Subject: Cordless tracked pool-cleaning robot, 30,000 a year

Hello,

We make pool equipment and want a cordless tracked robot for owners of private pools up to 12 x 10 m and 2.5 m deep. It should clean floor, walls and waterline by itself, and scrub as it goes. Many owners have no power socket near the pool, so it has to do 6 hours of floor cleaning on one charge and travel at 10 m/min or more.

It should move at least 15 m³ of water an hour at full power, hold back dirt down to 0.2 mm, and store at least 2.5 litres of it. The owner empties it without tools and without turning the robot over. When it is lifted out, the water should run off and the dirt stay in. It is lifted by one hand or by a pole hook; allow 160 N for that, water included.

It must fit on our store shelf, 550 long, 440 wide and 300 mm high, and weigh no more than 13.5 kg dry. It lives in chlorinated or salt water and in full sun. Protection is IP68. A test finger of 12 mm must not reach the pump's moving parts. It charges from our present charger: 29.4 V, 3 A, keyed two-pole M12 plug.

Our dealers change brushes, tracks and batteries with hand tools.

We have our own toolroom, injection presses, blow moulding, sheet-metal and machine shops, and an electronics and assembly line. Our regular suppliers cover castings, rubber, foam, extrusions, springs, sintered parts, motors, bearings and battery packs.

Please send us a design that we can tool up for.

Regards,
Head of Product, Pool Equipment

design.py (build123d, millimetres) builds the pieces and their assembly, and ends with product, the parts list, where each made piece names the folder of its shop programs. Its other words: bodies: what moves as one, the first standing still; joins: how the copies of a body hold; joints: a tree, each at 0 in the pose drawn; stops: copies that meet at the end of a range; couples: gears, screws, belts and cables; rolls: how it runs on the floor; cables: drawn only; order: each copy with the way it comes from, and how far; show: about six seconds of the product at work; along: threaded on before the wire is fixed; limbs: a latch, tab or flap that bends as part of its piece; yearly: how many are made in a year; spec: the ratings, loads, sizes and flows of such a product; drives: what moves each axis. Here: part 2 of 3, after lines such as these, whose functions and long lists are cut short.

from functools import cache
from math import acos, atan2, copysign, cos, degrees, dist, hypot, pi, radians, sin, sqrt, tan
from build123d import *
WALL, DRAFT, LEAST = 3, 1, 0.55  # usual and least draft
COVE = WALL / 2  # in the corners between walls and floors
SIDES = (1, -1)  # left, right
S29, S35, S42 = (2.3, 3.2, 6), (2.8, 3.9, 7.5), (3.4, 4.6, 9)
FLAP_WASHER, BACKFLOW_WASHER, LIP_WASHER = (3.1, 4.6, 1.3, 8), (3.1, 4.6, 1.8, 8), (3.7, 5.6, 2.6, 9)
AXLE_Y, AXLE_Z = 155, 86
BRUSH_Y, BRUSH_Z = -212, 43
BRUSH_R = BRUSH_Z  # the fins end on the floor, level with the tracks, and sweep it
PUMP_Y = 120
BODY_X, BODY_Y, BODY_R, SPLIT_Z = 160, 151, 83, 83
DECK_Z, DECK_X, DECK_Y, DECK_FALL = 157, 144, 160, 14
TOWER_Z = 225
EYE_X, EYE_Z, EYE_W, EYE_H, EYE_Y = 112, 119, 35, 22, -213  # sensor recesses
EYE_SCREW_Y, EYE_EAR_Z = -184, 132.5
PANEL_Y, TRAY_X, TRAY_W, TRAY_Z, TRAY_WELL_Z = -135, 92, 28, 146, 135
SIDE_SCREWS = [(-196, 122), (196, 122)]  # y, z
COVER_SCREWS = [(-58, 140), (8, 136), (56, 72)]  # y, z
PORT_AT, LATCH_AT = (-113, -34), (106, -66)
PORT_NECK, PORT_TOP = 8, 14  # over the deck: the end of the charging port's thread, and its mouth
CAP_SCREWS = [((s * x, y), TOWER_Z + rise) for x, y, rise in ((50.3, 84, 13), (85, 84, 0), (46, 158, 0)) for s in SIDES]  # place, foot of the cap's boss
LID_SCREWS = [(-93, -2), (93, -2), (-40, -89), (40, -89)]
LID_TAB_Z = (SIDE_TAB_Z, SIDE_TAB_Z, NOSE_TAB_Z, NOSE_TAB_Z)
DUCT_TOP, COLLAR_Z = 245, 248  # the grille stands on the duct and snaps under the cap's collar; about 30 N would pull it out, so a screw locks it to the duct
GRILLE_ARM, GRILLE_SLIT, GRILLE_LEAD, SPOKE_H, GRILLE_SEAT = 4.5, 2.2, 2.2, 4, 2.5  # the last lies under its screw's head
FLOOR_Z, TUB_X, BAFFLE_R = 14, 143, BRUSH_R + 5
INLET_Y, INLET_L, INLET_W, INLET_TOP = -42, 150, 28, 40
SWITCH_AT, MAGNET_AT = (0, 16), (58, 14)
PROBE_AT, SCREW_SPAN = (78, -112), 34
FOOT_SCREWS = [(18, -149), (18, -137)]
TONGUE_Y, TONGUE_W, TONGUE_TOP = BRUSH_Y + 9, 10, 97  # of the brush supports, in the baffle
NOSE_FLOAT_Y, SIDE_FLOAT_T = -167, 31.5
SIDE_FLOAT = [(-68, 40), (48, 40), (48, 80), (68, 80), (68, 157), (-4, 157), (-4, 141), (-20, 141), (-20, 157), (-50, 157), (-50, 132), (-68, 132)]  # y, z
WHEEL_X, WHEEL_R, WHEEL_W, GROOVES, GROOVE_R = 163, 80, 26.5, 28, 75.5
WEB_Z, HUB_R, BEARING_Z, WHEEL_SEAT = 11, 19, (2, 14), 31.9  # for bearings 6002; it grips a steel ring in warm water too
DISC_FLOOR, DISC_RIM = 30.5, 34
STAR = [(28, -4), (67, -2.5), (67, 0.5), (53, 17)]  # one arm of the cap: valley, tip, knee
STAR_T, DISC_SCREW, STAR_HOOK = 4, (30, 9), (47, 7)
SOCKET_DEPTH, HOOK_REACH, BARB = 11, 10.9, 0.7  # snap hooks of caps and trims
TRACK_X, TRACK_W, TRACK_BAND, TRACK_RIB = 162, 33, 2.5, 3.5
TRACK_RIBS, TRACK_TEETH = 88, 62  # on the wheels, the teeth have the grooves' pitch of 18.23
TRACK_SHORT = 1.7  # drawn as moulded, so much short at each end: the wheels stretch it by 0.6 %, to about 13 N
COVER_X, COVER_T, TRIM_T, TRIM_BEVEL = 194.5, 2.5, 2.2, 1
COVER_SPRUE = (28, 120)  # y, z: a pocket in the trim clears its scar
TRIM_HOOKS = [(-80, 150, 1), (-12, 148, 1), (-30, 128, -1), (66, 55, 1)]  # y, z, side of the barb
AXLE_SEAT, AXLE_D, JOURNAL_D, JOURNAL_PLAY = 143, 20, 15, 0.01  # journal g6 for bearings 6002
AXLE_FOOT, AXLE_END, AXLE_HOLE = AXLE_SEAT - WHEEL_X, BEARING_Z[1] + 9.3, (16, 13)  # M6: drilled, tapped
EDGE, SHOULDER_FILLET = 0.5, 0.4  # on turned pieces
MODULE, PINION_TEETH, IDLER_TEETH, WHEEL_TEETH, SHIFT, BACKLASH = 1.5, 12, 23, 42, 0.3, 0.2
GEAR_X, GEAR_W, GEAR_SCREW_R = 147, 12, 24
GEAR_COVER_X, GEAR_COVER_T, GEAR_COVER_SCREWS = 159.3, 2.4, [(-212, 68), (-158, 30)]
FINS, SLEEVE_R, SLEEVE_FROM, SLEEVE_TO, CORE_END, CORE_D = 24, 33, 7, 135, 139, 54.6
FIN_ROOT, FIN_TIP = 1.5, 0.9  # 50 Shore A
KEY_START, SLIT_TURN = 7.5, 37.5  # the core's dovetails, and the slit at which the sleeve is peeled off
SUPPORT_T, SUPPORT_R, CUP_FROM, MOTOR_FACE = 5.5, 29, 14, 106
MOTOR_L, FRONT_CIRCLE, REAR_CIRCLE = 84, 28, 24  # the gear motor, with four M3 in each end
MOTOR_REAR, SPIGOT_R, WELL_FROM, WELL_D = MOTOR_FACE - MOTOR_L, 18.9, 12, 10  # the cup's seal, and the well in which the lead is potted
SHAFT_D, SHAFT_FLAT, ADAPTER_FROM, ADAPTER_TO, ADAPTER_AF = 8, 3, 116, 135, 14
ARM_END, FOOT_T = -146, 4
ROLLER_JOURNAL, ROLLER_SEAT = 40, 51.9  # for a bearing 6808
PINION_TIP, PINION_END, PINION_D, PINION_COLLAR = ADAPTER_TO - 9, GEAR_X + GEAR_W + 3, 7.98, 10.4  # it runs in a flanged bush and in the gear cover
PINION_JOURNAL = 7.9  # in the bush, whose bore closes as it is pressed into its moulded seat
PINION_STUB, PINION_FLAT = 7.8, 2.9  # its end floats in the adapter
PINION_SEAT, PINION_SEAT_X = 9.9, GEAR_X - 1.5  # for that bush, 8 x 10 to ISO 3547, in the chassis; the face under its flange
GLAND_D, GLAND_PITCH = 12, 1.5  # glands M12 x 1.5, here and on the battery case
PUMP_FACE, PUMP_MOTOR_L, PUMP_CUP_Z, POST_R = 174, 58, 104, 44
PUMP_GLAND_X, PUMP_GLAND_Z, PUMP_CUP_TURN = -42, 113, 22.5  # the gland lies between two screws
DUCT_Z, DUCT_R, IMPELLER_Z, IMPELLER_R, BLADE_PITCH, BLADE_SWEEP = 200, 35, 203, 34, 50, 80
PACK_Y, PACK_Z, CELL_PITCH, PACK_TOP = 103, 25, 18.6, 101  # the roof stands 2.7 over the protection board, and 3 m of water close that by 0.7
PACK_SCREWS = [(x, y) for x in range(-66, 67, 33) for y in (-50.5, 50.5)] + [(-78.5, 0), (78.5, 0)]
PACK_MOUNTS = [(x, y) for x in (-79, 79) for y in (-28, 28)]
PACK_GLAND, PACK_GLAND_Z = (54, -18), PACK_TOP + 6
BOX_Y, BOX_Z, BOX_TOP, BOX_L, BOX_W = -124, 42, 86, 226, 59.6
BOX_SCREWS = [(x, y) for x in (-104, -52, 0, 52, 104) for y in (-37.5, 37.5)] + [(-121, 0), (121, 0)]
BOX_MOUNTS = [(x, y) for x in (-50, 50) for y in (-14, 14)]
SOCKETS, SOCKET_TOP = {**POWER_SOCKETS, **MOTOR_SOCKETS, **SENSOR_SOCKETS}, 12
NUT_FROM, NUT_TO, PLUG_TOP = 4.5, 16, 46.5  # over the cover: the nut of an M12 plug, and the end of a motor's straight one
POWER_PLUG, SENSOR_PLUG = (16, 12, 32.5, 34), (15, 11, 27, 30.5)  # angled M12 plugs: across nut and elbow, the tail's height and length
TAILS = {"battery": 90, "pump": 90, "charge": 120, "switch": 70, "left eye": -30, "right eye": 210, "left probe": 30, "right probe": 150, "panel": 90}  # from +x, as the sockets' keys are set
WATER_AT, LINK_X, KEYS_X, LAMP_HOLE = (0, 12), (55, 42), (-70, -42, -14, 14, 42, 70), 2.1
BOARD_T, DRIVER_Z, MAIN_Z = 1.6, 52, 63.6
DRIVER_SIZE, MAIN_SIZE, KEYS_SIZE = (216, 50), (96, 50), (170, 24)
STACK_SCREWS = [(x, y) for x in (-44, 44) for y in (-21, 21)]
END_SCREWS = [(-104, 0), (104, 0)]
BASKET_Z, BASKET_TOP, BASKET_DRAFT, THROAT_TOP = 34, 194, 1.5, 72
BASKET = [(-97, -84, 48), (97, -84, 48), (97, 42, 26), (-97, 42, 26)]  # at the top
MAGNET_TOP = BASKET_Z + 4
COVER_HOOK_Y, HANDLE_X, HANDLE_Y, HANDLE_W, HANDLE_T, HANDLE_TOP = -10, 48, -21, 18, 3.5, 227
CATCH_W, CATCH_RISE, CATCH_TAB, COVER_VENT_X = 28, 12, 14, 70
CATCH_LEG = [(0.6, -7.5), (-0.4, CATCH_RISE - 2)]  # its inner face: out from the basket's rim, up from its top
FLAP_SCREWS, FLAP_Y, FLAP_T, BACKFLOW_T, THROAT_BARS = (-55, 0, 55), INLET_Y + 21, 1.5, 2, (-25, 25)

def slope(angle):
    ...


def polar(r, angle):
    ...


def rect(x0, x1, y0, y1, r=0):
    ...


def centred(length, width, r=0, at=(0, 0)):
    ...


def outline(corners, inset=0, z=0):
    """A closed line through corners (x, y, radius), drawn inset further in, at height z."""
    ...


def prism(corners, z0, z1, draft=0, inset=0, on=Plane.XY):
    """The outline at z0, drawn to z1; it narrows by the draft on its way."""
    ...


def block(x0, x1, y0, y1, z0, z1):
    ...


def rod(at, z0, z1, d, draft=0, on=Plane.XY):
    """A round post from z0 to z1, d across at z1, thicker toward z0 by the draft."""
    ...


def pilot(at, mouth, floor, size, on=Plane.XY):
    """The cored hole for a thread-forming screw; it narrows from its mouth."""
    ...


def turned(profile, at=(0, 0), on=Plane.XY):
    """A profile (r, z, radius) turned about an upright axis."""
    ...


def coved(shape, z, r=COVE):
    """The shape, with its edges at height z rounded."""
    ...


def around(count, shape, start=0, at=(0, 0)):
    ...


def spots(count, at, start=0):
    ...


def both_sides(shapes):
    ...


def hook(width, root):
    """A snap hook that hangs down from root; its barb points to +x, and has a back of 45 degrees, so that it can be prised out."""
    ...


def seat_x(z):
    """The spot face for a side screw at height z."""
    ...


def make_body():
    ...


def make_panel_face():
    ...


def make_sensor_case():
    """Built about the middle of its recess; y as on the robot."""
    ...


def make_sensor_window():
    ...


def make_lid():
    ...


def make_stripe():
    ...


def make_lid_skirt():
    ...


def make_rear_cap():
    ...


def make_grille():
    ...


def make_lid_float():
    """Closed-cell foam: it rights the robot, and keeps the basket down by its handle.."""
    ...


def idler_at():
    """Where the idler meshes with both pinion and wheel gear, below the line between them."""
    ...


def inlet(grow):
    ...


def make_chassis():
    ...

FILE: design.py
@cache
def make_side_float():
    """Closed-cell foam, in the side cover."""
    with BuildPart() as part:
        add(prism([(y, z, 4) for y, z in SIDE_FLOAT], 0, SIDE_FLOAT_T, LEAST))
        add([rod(at[:2], SIDE_FLOAT_T, 0, 13.6, LEAST) for at in (COVER_SCREWS[1], TRIM_HOOKS[2])], mode=Mode.SUBTRACT)
    return part.part


# ---------------------------------------------------------------- Wheels, tracks and side covers

def gear_outline(teeth, shift, less=0):
    """Involute teeth of 20 degrees, one of them on +x, less so much all round."""
    pitch = MODULE * teeth / 2
    base, tip, root = pitch * cos(radians(20)), pitch + MODULE * (1 + shift) - less, pitch - MODULE * (1.25 - shift) - less
    involute = lambda r: tan(acos(base / r)) - acos(base / r)
    half = lambda r: degrees((MODULE * (pi / 2 + 2 * shift * slope(20)) - BACKLASH) / (2 * pitch) - less / base + involute(pitch) - involute(r))
    start = max(base, root + less + 0.5)
    radii = [start + (tip - start) * f for f in (0, 0.12, 0.35, 0.65, 1)]
    foot = half(start) + degrees(0.3 / root)
    at = lambda r, angle: Vector(*polar(r, angle))
    edges = []
    for k in range(teeth):
        mid, step = k * 360 / teeth, 360 / teeth
        edges += [Edge.make_line(at(root, mid - foot), at(start, mid - half(start))), Edge.make_spline([at(r, mid - half(r)) for r in radii]),
                  Edge.make_line(at(tip, mid - half(tip)), at(tip, mid + half(tip))), Edge.make_spline([at(r, mid + half(r)) for r in radii[::-1]]),
                  Edge.make_line(at(start, mid + half(start)), at(root, mid + foot)), Edge.make_line(at(root, mid + foot), at(root, mid + step - foot))]
    return Face(Wire(edges))


def moulded_teeth(teeth, shift, z0, z1):
    """They narrow from z0 to z1 by their draft. Idler and wheel gear narrow opposite ways, and so bear over their whole width."""
    less = GEAR_W / 2 * slope(LEAST)
    return Solid.make_loft([Pos(0, 0, z) * gear_outline(teeth, shift, way * less).outer_wire() for z, way in ((z0, -1), (z1, 1))], ruled=True)


def groove(grow, z0, z1, draft):
    """One of the grooves in which the track's teeth lie."""
    return prism([(GROOVE_R, -2.6), (WHEEL_R + 4, -4.6), (WHEEL_R + 4, 4.6), (GROOVE_R, 2.6)], z0, z1, draft, -grow)


@cache
def make_wheel():
    web, rim, r = WEB_Z + WALL, WHEEL_R - 2.8, WHEEL_SEAT / 2
    with BuildPart() as part:
        add(turned([(0, 0), (WHEEL_R, 0), (WHEEL_R - 0.25, WHEEL_W), (0, WHEEL_W)]))
        # Both faces are cored out, to an even rim, a web, a hub and a ring that centres the gear
        for z0, z1 in ((WEB_Z, 0), (web, WHEEL_W)):
            add(coved(rod((0, 0), z1, z0, 2 * rim, LEAST).cut(*around(GROOVES, groove(2.6, z0, z1, LEAST), 90)), z0, 1), mode=Mode.SUBTRACT)
        add([rod((0, 0), WEB_Z, BEARING_Z[0], 2 * HUB_R - 0.4, DRAFT), rod((0, 0), web, BEARING_Z[1] + 9, 2 * HUB_R - 0.4, DRAFT),
             turned([(28.35, WEB_Z), (28.6, WEB_Z - 3), (30.4, WEB_Z - 3), (30.6, WEB_Z)]), *(rod(at, web, DISC_FLOOR - 6, S35[2], DRAFT) for at in spots(3, DISC_SCREW))])
        add(around(6, prism(rect(HUB_R - 1.5, rim + 0.7, -1.2, 1.2), web, WHEEL_W - 5, DRAFT), 30) + around(6, prism(rect(29.5, rim + 0.7, -1.2, 1.2), WEB_Z, 3, DRAFT), 30))
        add(around(GROOVES, groove(0, 3, WHEEL_W, -LEAST), 90), mode=Mode.SUBTRACT)
        seat = lambda z, way: turned([(0, z), (r, z), (r, z + way * 7.5), (16.4, z + way * 9), (0, z + way * 9)])
        add([seat(WEB_Z, -1), seat(web, 1), rod((0, 0), WEB_Z, web, 28), *(rod(at, WEB_Z, web, S35[1]) for at in spots(3, (GEAR_SCREW_R, 0), 60)),
             *(pilot(at, DISC_FLOOR - 6, web - 0.5, S35) for at in spots(3, DISC_SCREW))], mode=Mode.SUBTRACT)
        # A driver reaches the body's screws through the web
        add([rod(at, WEB_Z, web, 12) for at in spots(6, (dist(SIDE_SCREWS[1], (AXLE_Y, AXLE_Z)), 0))], mode=Mode.SUBTRACT)
    return part.part


def hook_socket(top, depth):
    """Walls round a snap hook, and the hole through them."""
    return prism(rect(-4.2, 1.8, -5.3, 5.3), top - 1, top - depth, DRAFT), prism(rect(-2.6, 0.15, -3.6, 3.6), top - depth, top, -LEAST)


def star_hooks():
    """One under each arm of the cap; the barbs point away from each other."""
    return [Pos(x, y) * Rot(0, 0, 0 if x > 0 else 180) for x, y in spots(3, STAR_HOOK)]


@cache
def make_wheel_disc():
    f, edge = DISC_FLOOR, WHEEL_R - 0.3
    with BuildPart() as part:
        with BuildSketch(Plane.XZ):
            add(Face(outline([(7, f - 2.5), (69, f - 2.5, 3), (73, DISC_RIM - 2.5, 1), (edge - 2.8, DISC_RIM - 2.5, 1), (edge - 2.5, WHEEL_W), (edge, WHEEL_W),
                              (edge - 0.2, DISC_RIM, 3), (72, DISC_RIM, 3), (68, f, 1), (7, f)])))
        revolve(axis=Axis.Z)
        # Screw wells and hook sockets lie under the cap
        walls, hole = hook_socket(f, SOCKET_DEPTH)
        add([*(rod(at, f - 1, f - 6, 12, DRAFT) for at in spots(3, DISC_SCREW)), *(place * walls for place in star_hooks())])
        add([*(cut for at in spots(3, DISC_SCREW) for cut in (rod(at, f, f - 3.5, 7.6, DRAFT), rod(at, f - 7, f, S35[1]))), *(place * hole for place in star_hooks())], mode=Mode.SUBTRACT)
    return part.part


def pry_notch():
    """Under the edge of one arm, for a blade.."""
    return prism(centred(7, 8, 0, (STAR_HOOK[0] + 5, -3.5)), DISC_FLOOR, DISC_FLOOR + 1.2, 5)


@cache
def make_wheel_cap():
    star = [spots(3, corner)[k] for k in range(3) for corner in STAR]
    with BuildPart() as part:
        add([prism(star, DISC_FLOOR, DISC_FLOOR + 1.5, DRAFT), prism(star, DISC_FLOOR + 1.5, DISC_FLOOR + STAR_T, 33, 1.5 * slope(DRAFT))])
        add(prism([(0.45 * x, 0.45 * y) for x, y in star], DISC_FLOOR + STAR_T, DISC_FLOOR + STAR_T - 1.2, 30), mode=Mode.SUBTRACT)
        add(pry_notch(), mode=Mode.SUBTRACT)
        add([place * hook(6, DISC_FLOOR) for place in star_hooks()])
    return part.part


def along_track(count):
    """Places at one pitch along the middle of the band, whose x runs from wheel to wheel: the centre of the bend or the point on the middle line, and the way outward."""
    centre, quarter = AXLE_Y - TRACK_SHORT, pi / 2 * (WHEEL_R + TRACK_BAND / 2)
    half, places = 2 * (centre + quarter), []
    for k in range(count // 2):
        run = 2 * half * k / count
        straight = min(max(run - quarter, 0), 2 * centre)
        places.append(Pos(centre - straight, 0) * Rot(0, 0, 90 * (run - straight) / quarter))
    return places + [Rot(0, 0, 180) * place for place in places]


@cache
def make_track():
    band, top = WHEEL_R + TRACK_BAND, WHEEL_R + TRACK_BAND + TRACK_RIB
    with BuildPart() as part:
        with BuildSketch():
            SlotCenterToCenter(2 * (AXLE_Y - TRACK_SHORT), 2 * band)
            SlotCenterToCenter(2 * (AXLE_Y - TRACK_SHORT), 2 * WHEEL_R, mode=Mode.SUBTRACT)
        extrude(amount=TRACK_W)
        # Cross ribs, bevelled toward the outer edge
        rib = prism([(band - 1, -4.3), (top, -3), (top, 3), (band - 1, 4.3)], 0, TRACK_W) & prism([(band - 1, 0), (top, 0), (top, TRACK_W - 8), (band + 0.3, TRACK_W - 1), (band - 1, TRACK_W - 1)], -5, 5, on=Plane.XZ)
        tooth = prism([(GROOVE_R + 0.4, -2.4), (WHEEL_R + 1, -3.6), (WHEEL_R + 1, 3.6), (GROOVE_R + 0.4, 2.4)], 4.4, WHEEL_W + 0.6)
        add([place * rib for place in along_track(TRACK_RIBS)] + [place * tooth for place in along_track(TRACK_TEETH)])
    return part.part


@cache
def make_stub_axle():
    """316 steel."""
    foot, shoulder, end, r, j, (drilled, threaded) = AXLE_FOOT, BEARING_Z[0], AXLE_END, AXLE_D / 2, (JOURNAL_D - JOURNAL_PLAY) / 2, AXLE_HOLE
    with BuildPart() as part:
        with BuildSketch(Plane.XZ):
            add(Face(outline([(0, foot), (r - EDGE, foot), (r, foot + EDGE), (r, shoulder - 0.2), (r - 0.2, shoulder), (j, shoulder, SHOULDER_FILLET), (j, end - EDGE), (j - EDGE, end), (0, end)])))
        revolve(axis=Axis.Z)
        for z, way in ((foot, 1), (end, -1)):
            add(turned([(0, z), (3, z), (3, z + way * threaded), (2.5, z + way * threaded), (2.5, z + way * drilled), (0, z + way * (drilled + 0.9))]), mode=Mode.SUBTRACT)
    return part.part


@cache
def make_wheel_gear():
    """z as on the wheel.."""
    z0 = GEAR_X - WHEEL_X
    z1 = z0 + GEAR_W
    with BuildPart() as part:
        add(moulded_teeth(WHEEL_TEETH, SHIFT, z0, z1))
        add(rod((0, 0), z1, WEB_Z, 56.5, DRAFT))
        add([coved(rod((0, 0), z0, z1 - 2.5, 54.8, DRAFT), z1 - 2.5), coved(rod((0, 0), WEB_Z, z1, 51, DRAFT), z1), rod((0, 0), z0, z1, 30)], mode=Mode.SUBTRACT)
        places = spots(3, (GEAR_SCREW_R, 0), 60)
        add([rod(at, z1, WEB_Z, S35[2], DRAFT) for at in places])
        add([pilot(at, WEB_Z, z1, S35) for at in places], mode=Mode.SUBTRACT)
    return part.part


@cache
def make_idler():
    with BuildPart() as part:
        add(moulded_teeth(IDLER_TEETH, 0, GEAR_W, 0))
        add([turned([(5.5, z), (12.8, z), (12.6, z + way * 4.5), (5.7, z + way * 4.5)]) for z, way in ((0, 1), (GEAR_W, -1))], mode=Mode.SUBTRACT)
        Hole(3.1)
    return part.part


def flatted(d, z0, z1, play=0, draft=0):
    """A shaft or its bore, with one flat; thicker toward z0 by the draft."""
    return rod((0, 0), z0, z1, d + 2 * play, draft) & prism(rect(-d, SHAFT_FLAT + play, -d, d), z1, z0, -draft)


@cache
def make_pinion_shaft():
    """316 steel."""
    tip, face, stub, journal, r, collar = PINION_TIP, GEAR_X + GEAR_W, PINION_STUB / 2, PINION_JOURNAL / 2, PINION_D / 2, PINION_COLLAR / 2
    with BuildPart() as part:
        with BuildSketch(Plane.XZ):
            add(Face(outline([(0, tip), (stub - 0.8, tip), (stub, tip + 0.8), (stub, ADAPTER_TO + 0.5), (journal, ADAPTER_TO + 1.5), (journal, GEAR_X - 0.5, SHOULDER_FILLET),
                              (collar, GEAR_X - 0.5), (collar, GEAR_X, SHOULDER_FILLET), (collar + 1, GEAR_X), (collar + 1, face), (r, face, SHOULDER_FILLET),
                              (r, PINION_END - EDGE), (r - EDGE, PINION_END), (0, PINION_END)])))
        revolve(axis=Axis.Z)
        add(block(PINION_FLAT, 5, -5, 5, tip, ADAPTER_TO + 0.3), mode=Mode.SUBTRACT)
        extrude(Pos(0, 0, GEAR_X) * gear_outline(PINION_TEETH, SHIFT), amount=GEAR_W, dir=(0, 0, 1))
    return part.part


@cache
def make_gear_cover():
    """The left one, as on the robot.."""
    x, on = GEAR_COVER_X, Plane.YZ
    with BuildPart() as part:
        add(prism([(-224, 75, 4), (-201, 75, 4), (-172, 52), (-150, 37, 4), (-150, 22, 4), (-198, 22, 6), (-221, 37, 8)], x, x + GEAR_COVER_T, DRAFT, on=on))
        add(rod(idler_at(), x + 1, x + 4.8, 10.5, DRAFT, on))
        # Seats for the idler's pin and the pinion's outer journal
        add([turned([(0, x), (3.5, x), (3.05, x + 0.5), (3.05, x + 3), (0, x + 3)], idler_at(), on), turned([(0, x), (4.6, x), (4.1, x + 0.5), (4.1, x + 3), (0, x + 3)], (BRUSH_Y, BRUSH_Z), on),
             *(rod(at, x, x + 3, S35[1], on=on) for at in GEAR_COVER_SCREWS)], mode=Mode.SUBTRACT)
    return part.part


def cover_layer(x0, x1):
    """A layer that follows the side cover's face, which leans in toward the floor."""
    line = [(-2.2, 0), (0, 32), (0, 170)]
    return prism([(COVER_X + x0 + x, z) for x, z in line] + [(COVER_X + x1 + x, z) for x, z in line[::-1]], -130, 130, on=Plane.XZ)


def clear_of_wheels(r, x0, x1, draft):
    return [rod((y, AXLE_Z), x0, x1, 2 * r, draft, Plane.YZ) for y in (-AXLE_Y, AXLE_Y)]


def hook_places():
    return [Location(Plane((0, y, z), x_dir=(0, 0, way), z_dir=(1, 0, 0))) for y, z, way in TRIM_HOOKS]


def well_floor(z):
    return seat_x(z) if z > SPLIT_Z else BODY_X


@cache
def make_side_cover():
    """The left one, as on the robot."""
    on, back, reach = Plane.YZ, COVER_X - COVER_T, WHEEL_R - 1
    with BuildPart() as part:
        add(cover_layer(-COVER_T, 0) & block(0, 300, -115, 115, AXLE_Z - reach, AXLE_Z + reach))
        add(clear_of_wheels(WHEEL_R + 0.7, 180, 200, 0), mode=Mode.SUBTRACT)
        # Behind it: a rim that guides the track's teeth, screw wells and hook sockets
        guide = lambda inset, draft: prism(rect(-106, 106, AXLE_Z - GROOVE_R + 1, AXLE_Z + GROOVE_R - 1), back + 1, 166, draft, inset, on).cut(*clear_of_wheels(WHEEL_R + 2.6 + inset, 166, back + 1, draft))
        add((guide(0, 0.8) - guide(2.4, -0.8)) - cover_layer(-1, 9))
        fillet(part.edges(Select.NEW), 1)
        walls, hole = hook_socket(COVER_X, SOCKET_DEPTH)
        add([*(rod((y, z), back + 1, well_floor(z), 13.5, LEAST, on) for y, z in COVER_SCREWS), *(place * walls for place in hook_places())])
        add([*(cut for y, z in COVER_SCREWS for cut in (rod((y, z), COVER_X, well_floor(z) + 2.5, 9, LEAST, on), rod((y, z), 150, 170, S42[1], on=on))), *(place * hole for place in hook_places())], mode=Mode.SUBTRACT)
    return part.part


@cache
def make_side_trim():
    """The left one: a raised panel that hides the side cover's screws."""
    with BuildPart() as part:
        with BuildSketch(Plane.YZ.offset(COVER_X - 5)):
            with BuildLine():
                Polyline((-5, 119), (-110, 119), (-110, 163), (-8, 163))
                Spline((-8, 163), (22, 151), (50, 131), (76, 107), tangents=((1, 0), (1, -1)))
                Polyline((76, 107), (110, 107), (110, 10), (64, 33))
                Spline((64, 33), (47, 75), (22, 109), (-5, 119), tangents=((-0.25, 1), (-1, 0)))
            make_face()
        extrude(amount=10, dir=(1, 0, 0))
        add(cover_layer(0, TRIM_T), mode=Mode.INTERSECT)
        add(clear_of_wheels(WHEEL_R + 0.9, 180, 200, 0) + [block(180, 200, 100, 120, 0, 30)], mode=Mode.SUBTRACT)
        chamfer([edge for edge in part.faces().sort_by(Axis.X)[-1].edges() if edge.geom_type != GeomType.CIRCLE and edge.center().Z > 60], TRIM_BEVEL)
        add([place * hook(6, COVER_X) for place in hook_places()])
        add(rod(COVER_SPRUE, COVER_X, COVER_X + 0.7, 8, 30, Plane.YZ), mode=Mode.SUBTRACT)
    return part.part


def right_hand(left):
    with BuildPart() as part:
        add(mirror(left, Plane.YZ, mode=Mode.PRIVATE))
    return part.part


def make_right_side_cover():
    return right_hand(make_side_cover())


def make_right_side_trim():
    return right_hand(make_side_trim())


def make_right_gear_cover():
    return right_hand(make_gear_cover())


# ---------------------------------------------------------------- Brush drives

def motor_screws(circle):
    return spots(4, (circle / 2, 0), 45)


def arm_outline(inset):
    """The support's arm, from its disc to its foot."""
    low = FLOOR_Z - FOOT_T + 1.4 * inset
    return [(BRUSH_Y + 18, BRUSH_Z + 7 - inset), (ARM_END, 38 - inset), (ARM_END, low), (-160, low), (BRUSH_Y + 18, BRUSH_Z - 20 + 1.1 * inset)]


@cache
def make_brush_support():
    """The left half, as on the robot: it caps the motor cup, carries the motor and the roller's bearing, and hides the motor's lead."""
    on, axis, low, journal, end = Plane.YZ, (BRUSH_Y, BRUSH_Z), FLOOR_Z - FOOT_T, ROLLER_JOURNAL / 2, MOTOR_REAR
    with BuildPart() as part:
        add([rod(axis, 0, SUPPORT_T, 2 * SUPPORT_R, DRAFT, on), prism(arm_outline(0), 0, SUPPORT_T, DRAFT, on=on)])
        # A web takes a knock on the brush to the baffle
        web = [(BRUSH_Y + y, BRUSH_Z + z) for y, z in (polar(20, 40), polar(70, 30), polar(70, 87), polar(20, 87))]
        y0, y1, top = TONGUE_Y - TONGUE_W / 2, TONGUE_Y + TONGUE_W / 2, TONGUE_TOP
        tongue = [(y0, top - 14), (y1, top - 14), (y1, top - 1.5), (y1 - 1, top), (y0 + 1, top), (y0, top - 1.5)]
        add([prism(web, 0, WALL, DRAFT, on=on) & rod(axis, WALL, 0, 2 * BAFFLE_R - 0.6, -DRAFT, on), prism(tongue, 0, WALL, DRAFT, on=on)])
        # Journal, spigot for the cup's O-ring, and foot
        add(turned([(0, SUPPORT_T), (21.6, SUPPORT_T), (21.5, SLEEVE_FROM), (journal, SLEEVE_FROM), (journal - 0.07, CUP_FROM - EDGE), (journal - 0.4, CUP_FROM),
                    (SPIGOT_R + 0.02, CUP_FROM), (SPIGOT_R - 0.05, end - 1), (SPIGOT_R - 0.6, end), (0, end)], axis, on))
        add(prism(rect(0, 24, -156, -131), low, FLOOR_Z) & prism(rect(-156, -131, 0, 30), 0, 24, DRAFT, on=on))
        # Hollow, with the potting well in its middle
        r, hollow = WELL_D / 2, rod(axis, 0, 3, 2 * SUPPORT_R - 5, DRAFT, on) + prism(arm_outline(WALL), 0, 3, DRAFT, on=on)
        add([hollow.fillet(1, hollow.faces().sort_by(Axis.X)[-1].edges().sort_by(Axis.Y)[:-1]), block(0, 3, ARM_END - 1, ARM_END + 1, FLOOR_Z + 0.4, 34.8),
             turned([(0, 0), (17.2, 0), (17.05, 11), (16.25, 12.5), (16.15, end - WALL), (r + 2, end - WALL), (r + 1.9, WELL_FROM), (r + 0.1, WELL_FROM), (r, end - 1.5), (2.3, end - 1.5), (2.3, end), (0, end)], axis, on),
             *(rod((BRUSH_Y + y, BRUSH_Z + z), end - WALL, end, 3.2, on=on) for y, z in motor_screws(REAR_CIRCLE)), *(rod(at, low, FLOOR_Z, S35[1]) for at in FOOT_SCREWS)], mode=Mode.SUBTRACT)
    return part.part


def make_right_brush_support():
    return right_hand(make_brush_support())


@cache
def make_motor_cup():
    """Its mouth squeezes an O-ring of 2 by a quarter on the support's spigot."""
    f, mouth, seal = MOTOR_FACE, CUP_FROM + 0.5, SPIGOT_R + 1.5
    with BuildPart() as part:
        with BuildSketch(Plane.XZ):
            Polygon((seal + 0.4, mouth), (22.6, mouth), (22.5, mouth + 3), (21.5, mouth + 6), (20.7, f + 3), (10.1, f + 3), (10, f + 8), (8.4, f + 8), (7.92, f + 7.5), (7.87, f + 3), (5, f + 3), (5, f + 1.6),
                    (9.05, f + 1.6), (9.05, f), (18.15, f), (19, mouth + 2.7), (seal, mouth + 2.7), (seal, mouth + 0.5), align=None)
        revolve(axis=Axis.Z)
        with Locations(*((x, y, f + 3) for x, y in motor_screws(FRONT_CIRCLE))):
            Hole(1.6, 3)
    return part.part


def core_keys(z0, z1):
    """Dovetails, over which the sleeve is buttoned.."""
    ends = []
    for z, neck, top in ((SLEEVE_FROM, 2.5, 31.5), (CORE_END, 0.9, 30.2)):
        flank = [(26, neck), (28.6, neck), (29.9, neck + 0.9), (top, neck + 0.9)]
        ends.append(outline([(r, -y) for r, y in flank] + flank[::-1], 0, z))
    return around(6, Solid.make_loft(ends, ruled=True) & block(0, 40, -9, 9, z0, z1), KEY_START)


@cache
def make_roller_core():
    end, seat = CORE_END, ROLLER_SEAT / 2
    with BuildPart() as part:
        add([rod((0, 0), SLEEVE_FROM, end, CORE_D, LEAST), *core_keys(SLEEVE_FROM, end)])
        # Bearing seat, the hub for the adapter, and holes through which the roller floods
        add(turned([(0, SLEEVE_FROM), (26.4, SLEEVE_FROM), (seat, SLEEVE_FROM + 0.5), (seat, CUP_FROM), (25.3, CUP_FROM), (24.15, end - 3), (10.6, end - 3), (10.3, ADAPTER_FROM), (0, ADAPTER_FROM)]), mode=Mode.SUBTRACT)
        add([prism(spots(6, (ADAPTER_AF / sqrt(3), 0)), ADAPTER_TO, ADAPTER_FROM, -LEAST, 0.04), rod((0, 0), ADAPTER_TO, end, SHAFT_D + 1), *(rod(at, end - 3, end, 5) for at in spots(4, (21, 0), 45))], mode=Mode.SUBTRACT)
    return part.part


@cache
def make_brush_sleeve():
    with BuildPart() as part:
        with BuildSketch(Plane.XY.offset(SLEEVE_FROM)):
            Circle(SLEEVE_R)
            with PolarLocations(0, FINS):
                Polygon((SLEEVE_R - 1, -FIN_ROOT / 2), (BRUSH_R, -FIN_TIP / 2), (BRUSH_R, FIN_TIP / 2), (SLEEVE_R - 1, FIN_ROOT / 2), align=None)
        extrude(amount=SLEEVE_TO - SLEEVE_FROM)
        # The fins' ends are cut back
        add(turned([(0, SLEEVE_FROM), (SLEEVE_R + 2, SLEEVE_FROM), (BRUSH_R + 1, SLEEVE_FROM + 4), (BRUSH_R + 1, SLEEVE_TO - 9), (SLEEVE_R + 2, SLEEVE_TO), (0, SLEEVE_TO)]), mode=Mode.INTERSECT)
        # The bore is a little tight on the core. The sleeve is slit between two fins, so that it is changed with the roller in place
        add([rod((0, 0), SLEEVE_FROM, CORE_END, CORE_D - 1.6, 0.9), *core_keys(SLEEVE_FROM, SLEEVE_TO), Rot(0, 0, SLIT_TURN) * block(20, 40, -0.6, 0.6, SLEEVE_FROM, SLEEVE_TO)], mode=Mode.SUBTRACT)
    return part.part


@cache
def make_adapter():
    """Couples the motor's shaft, the roller and the pinion shaft."""
    with BuildPart() as part:
        with BuildSketch(Plane.XY.offset(ADAPTER_FROM)):
            RegularPolygon(ADAPTER_AF / 2, 6, major_radius=False)
        extrude(amount=ADAPTER_TO - ADAPTER_FROM)
        add([flatted(SHAFT_D, ADAPTER_FROM, ADAPTER_TO, 0.03), *(flatted(SHAFT_D, z, z + way * EDGE, 0.23, 45) for z, way in ((ADAPTER_FROM, 1), (ADAPTER_TO, -1)))], mode=Mode.SUBTRACT)
    return part.part


# ---------------------------------------------------------------- Pump

def lobed(r, count, z0, z1, start=0):
    lobe = prism([(r - 8, -6), (POST_R + 4.8, -4.6, 4.3), (POST_R + 4.8, 4.6, 4.3), (r - 8, 6)], z0, z1, DRAFT)
    return [rod((0, 0), z0, z1, 2 * r, DRAFT), *around(count, lobe, start)]


@cache
def make_pump_cover():
    f, top = PUMP_FACE, PUMP_FACE + 3.5
    with BuildPart() as part:
        add([*lobed(39, 8, f, top), rod((0, 0), top, f + 13, 21, DRAFT)])
        add([turned([(0, f), (11.05, f), (11.05, f + 1.6), (5, f + 1.6), (5, f + 3), (7.87, f + 3), (7.97, f + 12.5), (8.5, f + 13), (0, f + 13)]),
             *(rod(at, f, top, S35[1]) for at in spots(8, (POST_R, 0))), *(rod(at, f, top, 4.3) for at in motor_screws(38))], mode=Mode.SUBTRACT)
    return part.part


def pump_gland_bore(d):
    return rod((0, PUMP_GLAND_Z), PUMP_GLAND_X, -28, d, on=Plane.YZ)


@cache
def make_pump_cup(bore=GLAND_D):
    f, screws = PUMP_FACE, spots(4, (POST_R, 0), -PUMP_CUP_TURN)
    with BuildPart() as part:
        add([coved(rod((0, 0), f, PUMP_CUP_Z, 64.6, LEAST), PUMP_CUP_Z, COVE + WALL), *lobed(39, 4, f, f - 4, -PUMP_CUP_TURN), *(rod(at, f - 1, f - 13, S35[2], DRAFT) for at in screws),
             rod((0, PUMP_GLAND_Z), -29, PUMP_GLAND_X, 17, DRAFT, Plane.YZ)])
        add([coved(rod((0, 0), f, PUMP_CUP_Z + WALL, 58.6, LEAST), PUMP_CUP_Z + WALL), turned([(33.65, f), (36.35, f), (36.35, f - 1.5), (33.65, f - 1.5)]),
             *(pilot(at, f, f - 11, S35) for at in screws), pump_gland_bore(bore)], mode=Mode.SUBTRACT)
    return part.part


def duct_room():
    return turned([(0, DUCT_Z), (DUCT_R + 1, DUCT_Z), (DUCT_R, DUCT_Z + 3), (DUCT_R - 0.2, TOWER_Z - WALL), (25, DUCT_TOP - 4), (24.9, DUCT_TOP), (0, DUCT_TOP)])


@cache
def make_flow_guide():
    plate, posts = TOWER_Z - WALL, spots(4, (POST_R, 0), 45)
    with BuildPart() as part:
        add(turned([(0, DUCT_Z), (DUCT_R + 2.6, DUCT_Z), (DUCT_R + 2.8, plate - 2.5), (DUCT_R + 6, plate - 2.5), (DUCT_R + 6, plate), (DUCT_R + 3, plate), (28, DUCT_TOP - 3.5), (27.9, DUCT_TOP), (0, DUCT_TOP)]))
        add([*(rod(at, plate, PUMP_FACE + 3.5, S35[2], LEAST) for at in posts), *around(4, prism(rect(DUCT_R + 1, POST_R - 2, -1.2, 1.2), plate, DUCT_Z + 1, DRAFT), 45)])
        # Bars keep fingers from the impeller
        add([bar for start in (63, 81, 99, 117) for bar in around(4, prism(rect(DUCT_R + 1, DUCT_R + 5, -1.4, 1.4), plate - 2, PUMP_FACE + 3.8, LEAST), start)])
        # Vanes take the swirl out of the jet, and carry the boss for the grille's screw
        vanes = [*around(4, prism(rect(-1, DUCT_R + 2, -1.2, 1.2), DUCT_TOP, TOWER_Z + 2, DRAFT)), rod((0, 0), DUCT_TOP, DUCT_TOP - 11, S29[2], DRAFT)]
        add([duct_room().cut(*vanes), pilot((0, 0), DUCT_TOP, DUCT_TOP - 8, S29), *(pilot(at, mouth, DUCT_Z, S35) for at in posts for mouth in (plate, PUMP_FACE + 3.5))], mode=Mode.SUBTRACT)
    return part.part

def blade(r0, r1, low, high):
    """A strip of left-handed helix between two heights above its middle line; low = None runs down past the hub."""
    wires = []
    for k in range(5):
        angle = BLADE_SWEEP * (k / 4 - 0.5)
        z = IMPELLER_Z + 7 - BLADE_PITCH * angle / 360
        wires.append(Rot(0, 0, angle) * (Plane.XZ * outline(rect(r0, r1, IMPELLER_Z - 5 if low is None else z + low, z + high))))
    return Solid.make_loft(wires)


@cache
def make_impeller():
    z = IMPELLER_Z
    with BuildPart() as part:
        add(turned([(0, z), (6.4, z), (6.6, z + 11), (8.6, z + 11), (8.8, z), (11.15, z), (11, z + 14), (0, z + 14)]))
        # Under each blade the hub tapers the other way
        add(around(3, blade(10, IMPELLER_R, -1.2, 1.2)) + around(3, blade(10, 13, None, 0) & rod((0, 0), z + 14, z, 22.5, LEAST)))
        add([flatted(SHAFT_D, z, z + 11, 0.02, LEAST), rod((0, 0), z, z + 14, 4.3)], mode=Mode.SUBTRACT)
    return part.part


# ---------------------------------------------------------------- Battery case, control box and boards

PACK_ROOM, PACK_SEAL, PACK_FLANGE = centred(136, 80, 5), centred(144, 88, 9), centred(167, 110, 8)
BOX_SEAL = centred(BOX_L + 1.7, BOX_W + 1.7, 7.5)


def seal_groove(line, z):
    """For a cord of 2: squeezed by a quarter."""
    return prism(line, z - 1.5, z, inset=-1.35) - prism(line, z - 1.5, z, inset=1.35)


@cache
def make_battery_base():
    with BuildPart() as part:
        add(prism(PACK_FLANGE, PACK_Z, PACK_Z - 4, DRAFT))
        # Ribs against the water's pressure, between the screws
        add([prism(centred(2.6, 106, 0, (x, 0)), PACK_Z - 3, PACK_Z - 7.2, DRAFT) for x in (-49.5, -16.5, 16.5, 49.5)])
        add([seal_groove(PACK_SEAL, PACK_Z), *(rod(at, PACK_Z, PACK_Z - 4, S35[1], -LEAST) for at in PACK_SCREWS + PACK_MOUNTS)], mode=Mode.SUBTRACT)
    return part.part


@cache
def make_battery_case(bore=GLAND_D):
    room = PACK_ROOM
    with BuildPart() as part:
        add(prism(PACK_FLANGE, PACK_Z, PACK_Z + WALL, DRAFT))
        add(coved(prism(room, PACK_Z + 1, PACK_TOP, LEAST, -2.5), PACK_TOP, COVE + 2.5))
        fillet(part.edges(Select.NEW), COVE)
        add([rod(at, PACK_Z + 1, PACK_Z + 15, S35[2], DRAFT) for at in PACK_SCREWS + PACK_MOUNTS])
        # Ribs against the water's pressure, and a tapped boss for the gland
        ribs = [prism(centred(2.5, 90, 0, (x, 0)), PACK_TOP - 5, PACK_TOP + 2.5, DRAFT) & prism(room, PACK_Z + 1, PACK_TOP + WALL, LEAST, -2.5) for x in range(-40, 41, 16)]
        add([*ribs, rod(PACK_GLAND, PACK_TOP - 1, PACK_GLAND_Z, 18, DRAFT)])
        add([coved(prism(room, PACK_Z, PACK_TOP - WALL, LEAST), PACK_TOP - WALL), rod(PACK_GLAND, PACK_TOP - WALL, PACK_GLAND_Z, bore), *(pilot(at, PACK_Z, PACK_Z + 13, S35) for at in PACK_SCREWS + PACK_MOUNTS)], mode=Mode.SUBTRACT)
    return part.part


def box_flange(z0, z1):
    return [prism(centred(BOX_L + 8.4, BOX_W + 8.4, 9), z0, z1, DRAFT), *(prism(centred(9, 83, 4.2, (x, 0)), z0, z1, DRAFT) for x, y in BOX_SCREWS if y > 0),
            prism(centred(2 * BOX_SCREWS[-1][0] + 8, 9, 3), z0, z1, DRAFT)]


@cache
def make_control_box():
    wall, floor = centred(BOX_L, BOX_W, 6.5), BOX_Z + 2.5
    with BuildPart() as part:
        add(box_flange(BOX_TOP, BOX_TOP - 4))
        add(coved(prism(wall, BOX_TOP - 1, BOX_Z, DRAFT), BOX_Z, COVE + 2.5))
        fillet(part.edges(Select.NEW), COVE)
        add([*(rod(at, BOX_TOP - 1, BOX_TOP - 12, S35[2], DRAFT) for at in BOX_SCREWS), *(rod(at, BOX_Z + 1, BOX_Z - 10, S35[2], DRAFT) for at in BOX_MOUNTS)])
        add([coved(prism(wall, BOX_TOP, floor, DRAFT, 2.5), floor), seal_groove(BOX_SEAL, BOX_TOP)], mode=Mode.SUBTRACT)
        add([rod(at, floor, DRIVER_Z, S29[2], DRAFT) for at in STACK_SCREWS + END_SCREWS])
        add([*(pilot(at, BOX_TOP, BOX_TOP - 10.7, S35) for at in BOX_SCREWS), *(pilot(at, BOX_Z - 10, BOX_Z + 0.7, S35) for at in BOX_MOUNTS),
             *(pilot(at, DRIVER_Z, BOX_Z + 1.5, S29) for at in STACK_SCREWS + END_SCREWS)], mode=Mode.SUBTRACT)
    return part.part


@cache
def make_control_cover():
    top, lip = BOX_TOP + WALL, centred(BOX_L - 5.6, BOX_W - 5.6, 3.7)
    with BuildPart() as part:
        add([*box_flange(BOX_TOP, top), prism(lip, BOX_TOP, BOX_TOP - 8, 2) - prism(lip, BOX_TOP, BOX_TOP - 8, -DRAFT, 2)])
        add([*(rod(at, BOX_TOP, top, S35[1]) for at in BOX_SCREWS), *(rod(at, BOX_TOP, top, 12.2) for at in (*SOCKETS.values(), WATER_AT))], mode=Mode.SUBTRACT)
    return part.part


def bare_board(size, screws=(), lamps=()):
    with BuildPart() as part:
        with BuildSketch():
            RectangleRounded(*size, 2)
            for at in screws:
                with Locations(at):
                    Circle(S29[1] / 2, mode=Mode.SUBTRACT)
            for x in lamps:
                with Locations((x, 0)):
                    Circle(LAMP_HOLE / 2, mode=Mode.SUBTRACT)
        extrude(amount=BOARD_T)
    return part.part


def make_driver_board():
    return bare_board(DRIVER_SIZE, STACK_SCREWS + END_SCREWS)


def make_main_board():
    return bare_board(MAIN_SIZE, STACK_SCREWS)


def make_key_board():
    return bare_board(KEYS_SIZE, lamps=KEYS_X)


# ---------------------------------------------------------------- Basket

def basket_room(inset, z0=BASKET_Z + 2):
    return prism(BASKET, BASKET_TOP, z0, BASKET_DRAFT, inset)


def basket_windows():
    rows = [(BASKET_Z + 12 + 47 * k, BASKET_Z + 54 + 47 * k) for k in range(3)]
    ends = [block(x - 16, x + 16, -100, 60, *row) for row in rows for x in (-55.5, -18.5, 18.5, 55.5)]
    return ends + [block(-110, 110, y - 18.5, y + 18.5, *row) for row in rows for y in (-37, 5)]


def throat_room():
    """It has a lead-in for the collar, and bars that carry the shut flap."""
    bars = [prism(centred(2.2, 2 * INLET_W, 0, (x, INLET_Y)), THROAT_TOP, THROAT_TOP - 8, DRAFT) for x in THROAT_BARS]
    return prism(inlet(1.7), BASKET_Z, THROAT_TOP, DRAFT).cut(*bars) + prism(inlet(2.4), BASKET_Z, BASKET_Z + 1.5, 30)


@cache
def make_basket():
    with BuildPart() as part:
        add([basket_room(0, BASKET_Z), prism(BASKET, BASKET_TOP, BASKET_TOP - 2.5, inset=-2.5)])
        add(basket_room(2), mode=Mode.SUBTRACT)
        add(basket_windows(), mode=Mode.SUBTRACT)
        add([prism(inlet(3.7), BASKET_Z, THROAT_TOP, DRAFT), *(prism(centred(7.6, 11.6, 3, (x, FLAP_Y - 2)), THROAT_TOP, BASKET_Z, -LEAST) for x in FLAP_SCREWS),
             *both_sides([rod(MAGNET_AT, BASKET_Z, MAGNET_TOP, 14, DRAFT)])])
        add([throat_room(), *both_sides([rod(MAGNET_AT, MAGNET_TOP - 3, MAGNET_TOP, 10.3)]),
             *(cut for x in FLAP_SCREWS for cut in (pilot((x, FLAP_Y), THROAT_TOP, THROAT_TOP - 10, S29), rod((x, FLAP_Y), BASKET_Z, THROAT_TOP - 12, 4, LEAST)))], mode=Mode.SUBTRACT)
    return part.part


@cache
def make_magnet_cover():
    """Welded over a magnet in the basket's floor."""
    with BuildPart() as part:
        with BuildSketch():
            Circle(7)
        extrude(amount=1)
    return part.part


def handle_arch(inset):
    return [(-HANDLE_X + inset, BASKET_TOP + 2), (HANDLE_X - inset, BASKET_TOP + 2), (HANDLE_X - inset - 3, HANDLE_TOP - inset, 12 - inset), (-HANDLE_X + inset + 3, HANDLE_TOP - inset, 12 - inset)]


def finger_room():
    """The room under the basket's handle; it widens toward the rear."""
    return prism(handle_arch(HANDLE_T), HANDLE_W / 2 - HANDLE_Y, -100, -LEAST, on=Plane.XZ)


def across_catch(profile):
    """A profile (out from the basket's rim, up from its top) over the width of the left catch."""
    width = prism(centred(300, CATCH_W, 0, (0, COVER_HOOK_Y)), BASKET_TOP - CATCH_TAB, BASKET_TOP + CATCH_RISE, 3)
    return prism([(BASKET[1][0] + 2.5 + x, BASKET_TOP + z) for x, z in profile], -100, 100, on=Plane.XZ) & width


def catch_window():
    """Over the barb."""
    edge = BASKET[1][0] + 2.5
    low, high = BASKET_TOP - 2.6, BASKET_TOP + CATCH_RISE + 1
    return prism(rect(edge - 1.4, edge + 2, COVER_HOOK_Y - 7, COVER_HOOK_Y + 7), low, high, -3) & prism(centred(2 * (edge + 0.3), 100), low, high, -LEAST)


@cache
def make_basket_cover():
    z, edge, top, tab = BASKET_TOP, BASKET[1][0] + 2.5, CATCH_RISE, -CATCH_TAB
    with BuildPart() as part:
        add([prism(BASKET, z, z + 2, inset=-2.5), prism(BASKET, z, z - 4, 4, 2.3) - prism(BASKET, z, z - 4, -DRAFT, 4)])
        add(prism(handle_arch(0), -99, 99, on=Plane.XZ) & prism(centred(200, HANDLE_W, 0, (0, HANDLE_Y)), z + 2, HANDLE_TOP, DRAFT))
        add(finger_room(), mode=Mode.SUBTRACT)
        # Vents for the air under it, and a notch for each catch
        add(both_sides([rod((COVER_VENT_X, HANDLE_Y), z, z + 2, 4), prism(rect(edge - 3.6, edge + 1, COVER_HOOK_Y - CATCH_W / 2 - 1.5, COVER_HOOK_Y + CATCH_W / 2 + 1.5), z, z + 2)]), mode=Mode.SUBTRACT)
        # Each catch rises from the plate and hangs down past the basket's rim; about 5 N at its tab free the barb
        loop = [(-5.6, 2), (-5.4, top), (1.6, top), (2.6, -7), (6, tab + 1), (6, tab), (4.2, tab), *CATCH_LEG, (-3.45, top - 2), (-3.6, 2)]
        barb = prism([(edge + 0.8, z - 2.6), (edge + 0.8, z - 6.6), (edge - 0.8, z - 3.2), (edge - 0.8, z - 2.6)], -COVER_HOOK_Y - 7, -COVER_HOOK_Y + 7, on=Plane.XZ)
        add(both_sides([across_catch(loop), barb]))
        add(both_sides([catch_window()]), mode=Mode.SUBTRACT)
    return part.part


@cache
def make_backflow_flap():
    with BuildPart() as part:
        with BuildSketch():
            with Locations((0, INLET_Y - FLAP_Y + 2)):
                RectangleRounded(INLET_L + 14, INLET_W + 21, 8)
            with Locations(*((x, 0) for x in FLAP_SCREWS)):
                Circle(BACKFLOW_WASHER[1] / 2, mode=Mode.SUBTRACT)
        extrude(amount=BACKFLOW_T)
    return part.part


# ---------------------------------------------------------------- Bought parts

def ring(bore, outside, width):
    return turned(rect(bore / 2, outside / 2, 0, width))


def inner_ring(bore, outside, width):
    """A bearing's inner ring, with its corners broken."""
    r = bore / 2
    return turned([(r + 0.3, 0), (outside / 2, 0), (outside / 2, width), (r + 0.3, width), (r, width - 0.3), (r, 0.3)])


@cache
def screw(d, length, head, high, point=0):
    """A pan head with a cross recess; thread-forming screws have a point."""
    tip = [(0, -length), (0.1 * d, -length), (d / 2, -length + 0.8 * d)] if point else [(0, -length), (0.4 * d, -length), (d / 2, -length + 0.1 * d)]
    with BuildPart() as part:
        add(turned([*tip, (d / 2, 0), (head / 2, 0), (head / 2, 0.55 * high), (0.33 * head, high), (0, high)]))
        add(around(2, block(-0.24 * head, 0.24 * head, -0.1 * d, 0.1 * d, 0.45 * high, high)) + [block(-0.1 * d, 0.1 * d, -0.24 * head, 0.24 * head, 0.45 * high, high)], mode=Mode.SUBTRACT)
    return part.part


def tapping(d, length):
    return screw(d, length, *{2.9: (5.5, 2.4), 3.5: (6.6, 2.9), 4.2: (8, 3.5)}[d], point=1)


def button_screw(d, length):
    with BuildPart() as part:
        add(turned([(0, -length), (0.4 * d, -length), (d / 2, -length + 0.1 * d), (d / 2, 0), (0.875 * d, 0), (0.875 * d, 0.1 * d), (0.68 * d, 0.38 * d), (0.42 * d, 0.55 * d), (0, 0.55 * d)]))
        add(prism(spots(6, (0.385 * d, 0)), 0.2 * d, d), mode=Mode.SUBTRACT)
    return part.part


def dowel(d, length):
    return turned([(0, 0), (0.4 * d, 0), (d / 2, 0.1 * d), (d / 2, length - 0.1 * d), (0.4 * d, length), (0, length)])


def shoulder_washer(bore, shank, length, flange):
    """Its shank stands on z = 0; the flange is 1 thick."""
    return turned([(bore / 2, 0), (shank / 2, 0), (shank / 2, length), (flange / 2, length), (flange / 2, length + 1), (bore / 2, length + 1)])


def hex_nut(af, bore, high):
    return prism(spots(6, (af / sqrt(3), 0), 30), 0, high) - rod((0, 0), 0, high, bore)


def cord_ring(line):
    path = outline(line)
    return Solid.sweep(Face(Wire.make_circle(1, Plane(path @ 0, z_dir=path % 0))), path)


def cable_gland():
    with BuildPart() as part:
        add([turned([(0, -8), (6, -8), (6, 5.5), (8.3, 5.5), (8.3, 16), (6, 22), (0, 22)]), hex_nut(15, 8, 3.5)])
        Hole(3.3)
    return part.part


def panel_socket():
    """M12 x 1.5 through the cover, M12 x 1 for the plug's nut; a key stands in its mouth."""
    with BuildPart() as part:
        add([rod((0, 0), -10, SOCKET_TOP, 12), hex_nut(15, 8, 3.5)])
        add(rod((0, 0), 4, SOCKET_TOP, 8.4) - block(3.2, 5, -0.8, 0.8, 4, SOCKET_TOP), mode=Mode.SUBTRACT)
    return part.part


def lead_plug():
    """Coupling nut and boot, as screwed onto the socket."""
    return turned([(6, NUT_FROM), (7.5, NUT_FROM), (7.5, NUT_TO), (5.5, NUT_TO + 1), (5.5, PLUG_TOP - 12), (4, PLUG_TOP), (0, PLUG_TOP), (0, SOCKET_TOP), (6, SOCKET_TOP)])


def angled_plug(nut, elbow, high, tail):
    """Coupling nut, elbow and tail, which points to +x."""
    r = elbow / 2
    with BuildPart() as part:
        add(turned([(6, NUT_FROM), (nut / 2, NUT_FROM), (nut / 2, NUT_TO), (r, NUT_TO + 1), (r, high + r, r - 1), (0, high + r), (0, SOCKET_TOP), (6, SOCKET_TOP)]))
        add(rod((0, high), 0, tail, elbow - 3, 2, Plane.YZ))
    return part.part


def potted_bush(d, wall, cable):
    """A cable bush, potted in a hole d across; its flange lies on z = 0."""
    return turned([(cable / 2, -wall), (d / 2 - 0.03, -wall), (d / 2 - 0.03, 0), (d / 2 + 1.5, 0), (d / 2 + 1.5, 1.5), (cable / 2, 1.5)])


def motor_case(d, length, pilot, circle, thread, rear=()):
    """Its face is at z = 0; rear: tapped holes in its other end."""
    with BuildPart() as part:
        add(turned([(0, -length), (d / 2 - 1.5, -length), (d / 2, -length + 1.5), (d / 2, -0.45 * length - 1), (d / 2 - 0.5, -0.45 * length), (d / 2, -0.45 * length + 1), (d / 2, 0), (pilot / 2, 0), (pilot / 2, 1.5), (0, 1.5)]))
        add([rod((0, 0), -20, 2, SHAFT_D + 0.1), *(rod(at, -7, 0, thread) for at in motor_screws(circle)), *(rod(at, -length, 7 - length, thread) for at in rear)], mode=Mode.SUBTRACT)
    return part.part


def motor_shaft(flat_from, end, tapped=0):
    with BuildPart() as part:
        add([rod((0, 0), -19.9, flat_from, SHAFT_D), flatted(SHAFT_D, flat_from, end)])
        if tapped:
            add(rod((0, 0), end - 9, end, tapped), mode=Mode.SUBTRACT)
    return part.part


def battery_pack():
    """28 cells 18650 in two holders, the protection board on top."""
    with BuildPart() as part:
        with Locations((0, 0, 1)), GridLocations(CELL_PITCH, CELL_PITCH, 7, 4):
            Cylinder(9.1, 65, align=(Align.CENTER, Align.CENTER, Align.MIN))
        add([prism(centred(134, 78, 5), z, z + 7) for z in (0, 60)] + [block(-60, 38, -30, 30, 67, 70.3)])
    return part.part


def eared_unit(knob):
    """A potted case 16 x 24 with two ears: the floor probe looks down through its nose, the switch has a booted rocker."""
    with BuildPart() as part:
        add([prism(centred(16, 24, 2), 0, 10), prism(centred(8, SCREW_SPAN + 8, 3.5), 7, 9.5), prism(centred(12, 18, 4), 10, 14, 15) if knob else rod((0, 0), -3, 0, 10)])
        add([rod((0, s * SCREW_SPAN / 2), 6, 10, S29[1]) for s in SIDES], mode=Mode.SUBTRACT)
    return part.part


def water_sensor():
    with BuildPart() as part:
        add([rod((0, 0), -11, 0, 12), rod((0, 0), 0, 6, 16), *(rod((3.5 * s, 0), 6, 16, 2.5) for s in SIDES)])
    return part.part


def charging_port():
    """It goes through the deck from below, with its lead on; its nut lies on the deck, at z = 0."""
    with BuildPart() as part:
        add([rod((0, 0), -13, PORT_TOP, 12), rod((0, 0), -WALL - 2, -WALL, 16)])
        add(rod((0, 0), PORT_NECK, PORT_TOP, 9) - block(3.5, 5, -1, 1, PORT_NECK, PORT_TOP), mode=Mode.SUBTRACT)
        add([rod((0, 2 * s), PORT_NECK, PORT_TOP - 1, 1.5) for s in SIDES])
    return part.part


# ---------------------------------------------------------------- Places

UP, DOWN = (0, 0, 1), (0, 0, -1)
WHEELS = [(s, y) for s in SIDES for y in (-AXLE_Y, AXLE_Y)]  # left front, left rear, right front, right rear


def outward(side, x, at, turn=None):
    """On that side, x from the centre plane, z pointing outward; turn is the way of its x, from +y toward +z."""
    return Location(Plane((side * x, *at), x_dir=(0, *polar(1, 90 - 90 * side if turn is None else turn)), z_dir=(side, 0, 0)))


def meshing(centre, teeth, turn, other, other_teeth):
    """How a gear at other stands, to mesh with one that has a tooth at turn."""
    line = degrees(atan2(other[1] - centre[1], other[0] - centre[0]))
    return line + 180 - (0.5 - (line - turn) * teeth / 360 % 1) * 360 / other_teeth


IDLER_TURN = meshing((-AXLE_Y, AXLE_Z), WHEEL_TEETH, 0, idler_at(), IDLER_TEETH)
BRUSH_TURN = meshing(idler_at(), IDLER_TEETH, IDLER_TURN, (BRUSH_Y, BRUSH_Z), PINION_TEETH)

if __name__ == "__main__":
    hubs = [outward(s, WHEEL_X, (y, AXLE_Z)) for s, y in WHEELS]
    rollers = [outward(s, 0, (BRUSH_Y, BRUSH_Z), BRUSH_TURN) for s in SIDES]
    cups = [outward(s, 0, (BRUSH_Y, BRUSH_Z)) for s in SIDES]
    eyes = [Pos(s * EYE_X, 0, EYE_Z) for s in SIDES]
    pump, pack, box, flip = Pos(0, PUMP_Y), Pos(0, PACK_Y), Pos(0, BOX_Y), Rot(180, 0, 0)
    cover_top = BOX_TOP + WALL
    small, usual, large = tapping(2.9, 9.5), tapping(3.5, 13), tapping(4.2, 16)
    magnet, gland, nut, seal = rod((0, 0), 0, 3, 10), cable_gland(), hex_nut(18, 12, 6), ring(SHAFT_D - 0.3, 16, 5)
    inner_race, outer_race = inner_ring(15, 20.4, 9), ring(20.5, 32, 9)
    socket, plug, pump_cup = panel_socket(), lead_plug(), pump * Rot(0, 0, PUMP_CUP_TURN)
    power_plug, sensor_plug = angled_plug(*POWER_PLUG), angled_plug(*SENSOR_PLUG)
    keyed = {name: box * Pos(*SOCKETS[name], cover_top) * Rot(0, 0, turn) for name, turn in TAILS.items()}
    drive_screws = [cup * Pos(*at, MOTOR_FACE + 3) for cup in cups for at in motor_screws(FRONT_CIRCLE)] + [cup * Pos(*at, MOTOR_REAR - WALL) * flip for cup in cups for at in motor_screws(REAR_CIRCLE)]
    assembly = Compound(children=[
        Pos() * make_chassis(),  # Chassis-1
        Pos() * make_body(),  # Body-1
        *[outward(s, seat_x(z), (y, z)) * large for s in SIDES for y, z in SIDE_SCREWS],  # Body screw
        Pos() * make_panel_face(),  # Panel face-1
        Pos(0, PANEL_Y, DECK_Z) * flip * make_key_board(),  # Key board-1
        Pos(0, PANEL_Y, TRAY_WELL_Z) * flip * potted_bush(8, WALL, 4),  # Panel bush-1
        Pos(0, PANEL_Y, TRAY_WELL_Z + WALL) * ring(4, 7.95, TRAY_Z - TRAY_WELL_Z - WALL),  # Panel potting-1
        *[eye * make_sensor_case() for eye in eyes],  # Sensor case
        *[eye * Pos(0, EYE_Y + 2) * Rot(-90, 0, 0) * make_sensor_window() for eye in eyes],  # Sensor window
        *[eye * Pos(0, EYE_Y + 4) * Rot(-90, 0, 0) * prism(centred(31.95, 18.95, 1), 0, 13, -DRAFT) for eye in eyes],  # Infrared module
        *[Pos(s * EYE_X, EYE_SCREW_Y, EYE_EAR_Z - 3.4) * flip * usual for s in SIDES],  # Sensor screw
        Pos(*PORT_AT, DECK_Z) * charging_port(),  # Charging port-1
        Pos(*PORT_AT, DECK_Z) * nut,  # Port nut-1
        Pos(*PORT_AT, DECK_Z + PORT_TOP) * turned([(5.55, -6), (7.5, -6), (7.5, 2), (0, 2), (0, 0), (5.55, 0)]),  # Port cap-1
        Pos() * make_rear_cap(),  # Rear cap-1
        *[Pos(*at, foot - WALL) * flip * usual for at, foot in CAP_SCREWS],  # Rear cap screw
        Pos(0, PUMP_Y, DUCT_TOP) * make_grille(),  # Grille-1
        Pos(0, PUMP_Y, DUCT_TOP + GRILLE_SEAT) * small,  # Grille screw-1
        Pos() * make_lid(),  # Lid-1
        Pos() * make_lid_skirt(),  # Lid skirt-1
        *[Pos(*at, z - 2.5) * flip * small for at, z in zip(LID_SCREWS, LID_TAB_Z)],  # Skirt screw
        Pos() * make_stripe(),  # Stripe-1
        Pos() * make_lid_float(),  # Lid float-1
        *[Pos(s * LATCH_AT[0], LATCH_AT[1], DECK_Z) * magnet for s in SIDES],  # Lid magnet
        *[Pos(s * LATCH_AT[0], LATCH_AT[1], DECK_Z - 3) * magnet for s in SIDES],  # Deck magnet
        *[hub * make_stub_axle() for hub in hubs],  # Stub axle
        *[outward(s, TUB_X - 3.1, (y, AXLE_Z)) * flip * ring(6.4, 18, 1.6) for s, y in WHEELS],  # Axle washer
        *[outward(s, TUB_X - 4.7, (y, AXLE_Z)) * flip * button_screw(6, 16) for s, y in WHEELS],  # Axle screw
        *[hub * make_wheel() for hub in hubs],  # Wheel
        *[hub * Pos(0, 0, z) * inner_race for hub in hubs[::2] for z in BEARING_Z],  # Front bearing inner
        *[hub * Pos(0, 0, z) * outer_race for hub in hubs[::2] for z in BEARING_Z],  # Front bearing outer
        *[hub * Pos(0, 0, z) * inner_race for hub in hubs[1::2] for z in BEARING_Z],  # Wheel bearing inner
        *[hub * Pos(0, 0, z) * outer_race for hub in hubs[1::2] for z in BEARING_Z],  # Wheel bearing outer
        *[hub * Pos(0, 0, AXLE_END) * ring(6.4, 18, 1.6) for hub in hubs],  # Wheel washer
        *[hub * Pos(0, 0, AXLE_END + 1.6) * button_screw(6, 12) for hub in hubs],  # Wheel screw
        *[hub * make_wheel_disc() for hub in hubs],  # Wheel disc
        *[hub * Pos(*at, DISC_FLOOR - 3.5) * usual for hub in hubs for at in spots(3, DISC_SCREW)],  # Disc screw
        *[hub * make_wheel_cap() for hub in hubs],  # Wheel cap
        *[outward(s, TRACK_X, (0, AXLE_Z)) * make_track() for s in SIDES],  # Track
        *[hub * make_wheel_gear() for hub in hubs[::2]],  # Wheel gear
        *[hub * Pos(*at, WEB_Z + WALL) * usual for hub in hubs[::2] for at in spots(3, (GEAR_SCREW_R, 0), 60)],  # Gear screw
        *[outward(s, GEAR_X, idler_at(), IDLER_TURN) * make_idler() for s in SIDES],  # Idler
        *[outward(s, TUB_X - 1, idler_at()) * dowel(6, 20) for s in SIDES],  # Idler pin
        *[roller * make_pinion_shaft() for roller in rollers],  # Pinion shaft
        *[cup * Pos(0, 0, PINION_SEAT_X - 4.5) * shoulder_washer(8.04, 10, 4.5, 15) for cup in cups],  # Pinion bush
        Pos() * make_gear_cover(),  # Left gear cover-1
        Pos() * make_right_gear_cover(),  # Right gear cover-1
        *[outward(s, GEAR_COVER_X + GEAR_COVER_T, at) * usual for s in SIDES for at in GEAR_COVER_SCREWS],  # Gear cover screw
        Pos() * make_side_cover(),  # Left side cover-1
        Pos() * make_right_side_cover(),  # Right side cover-1
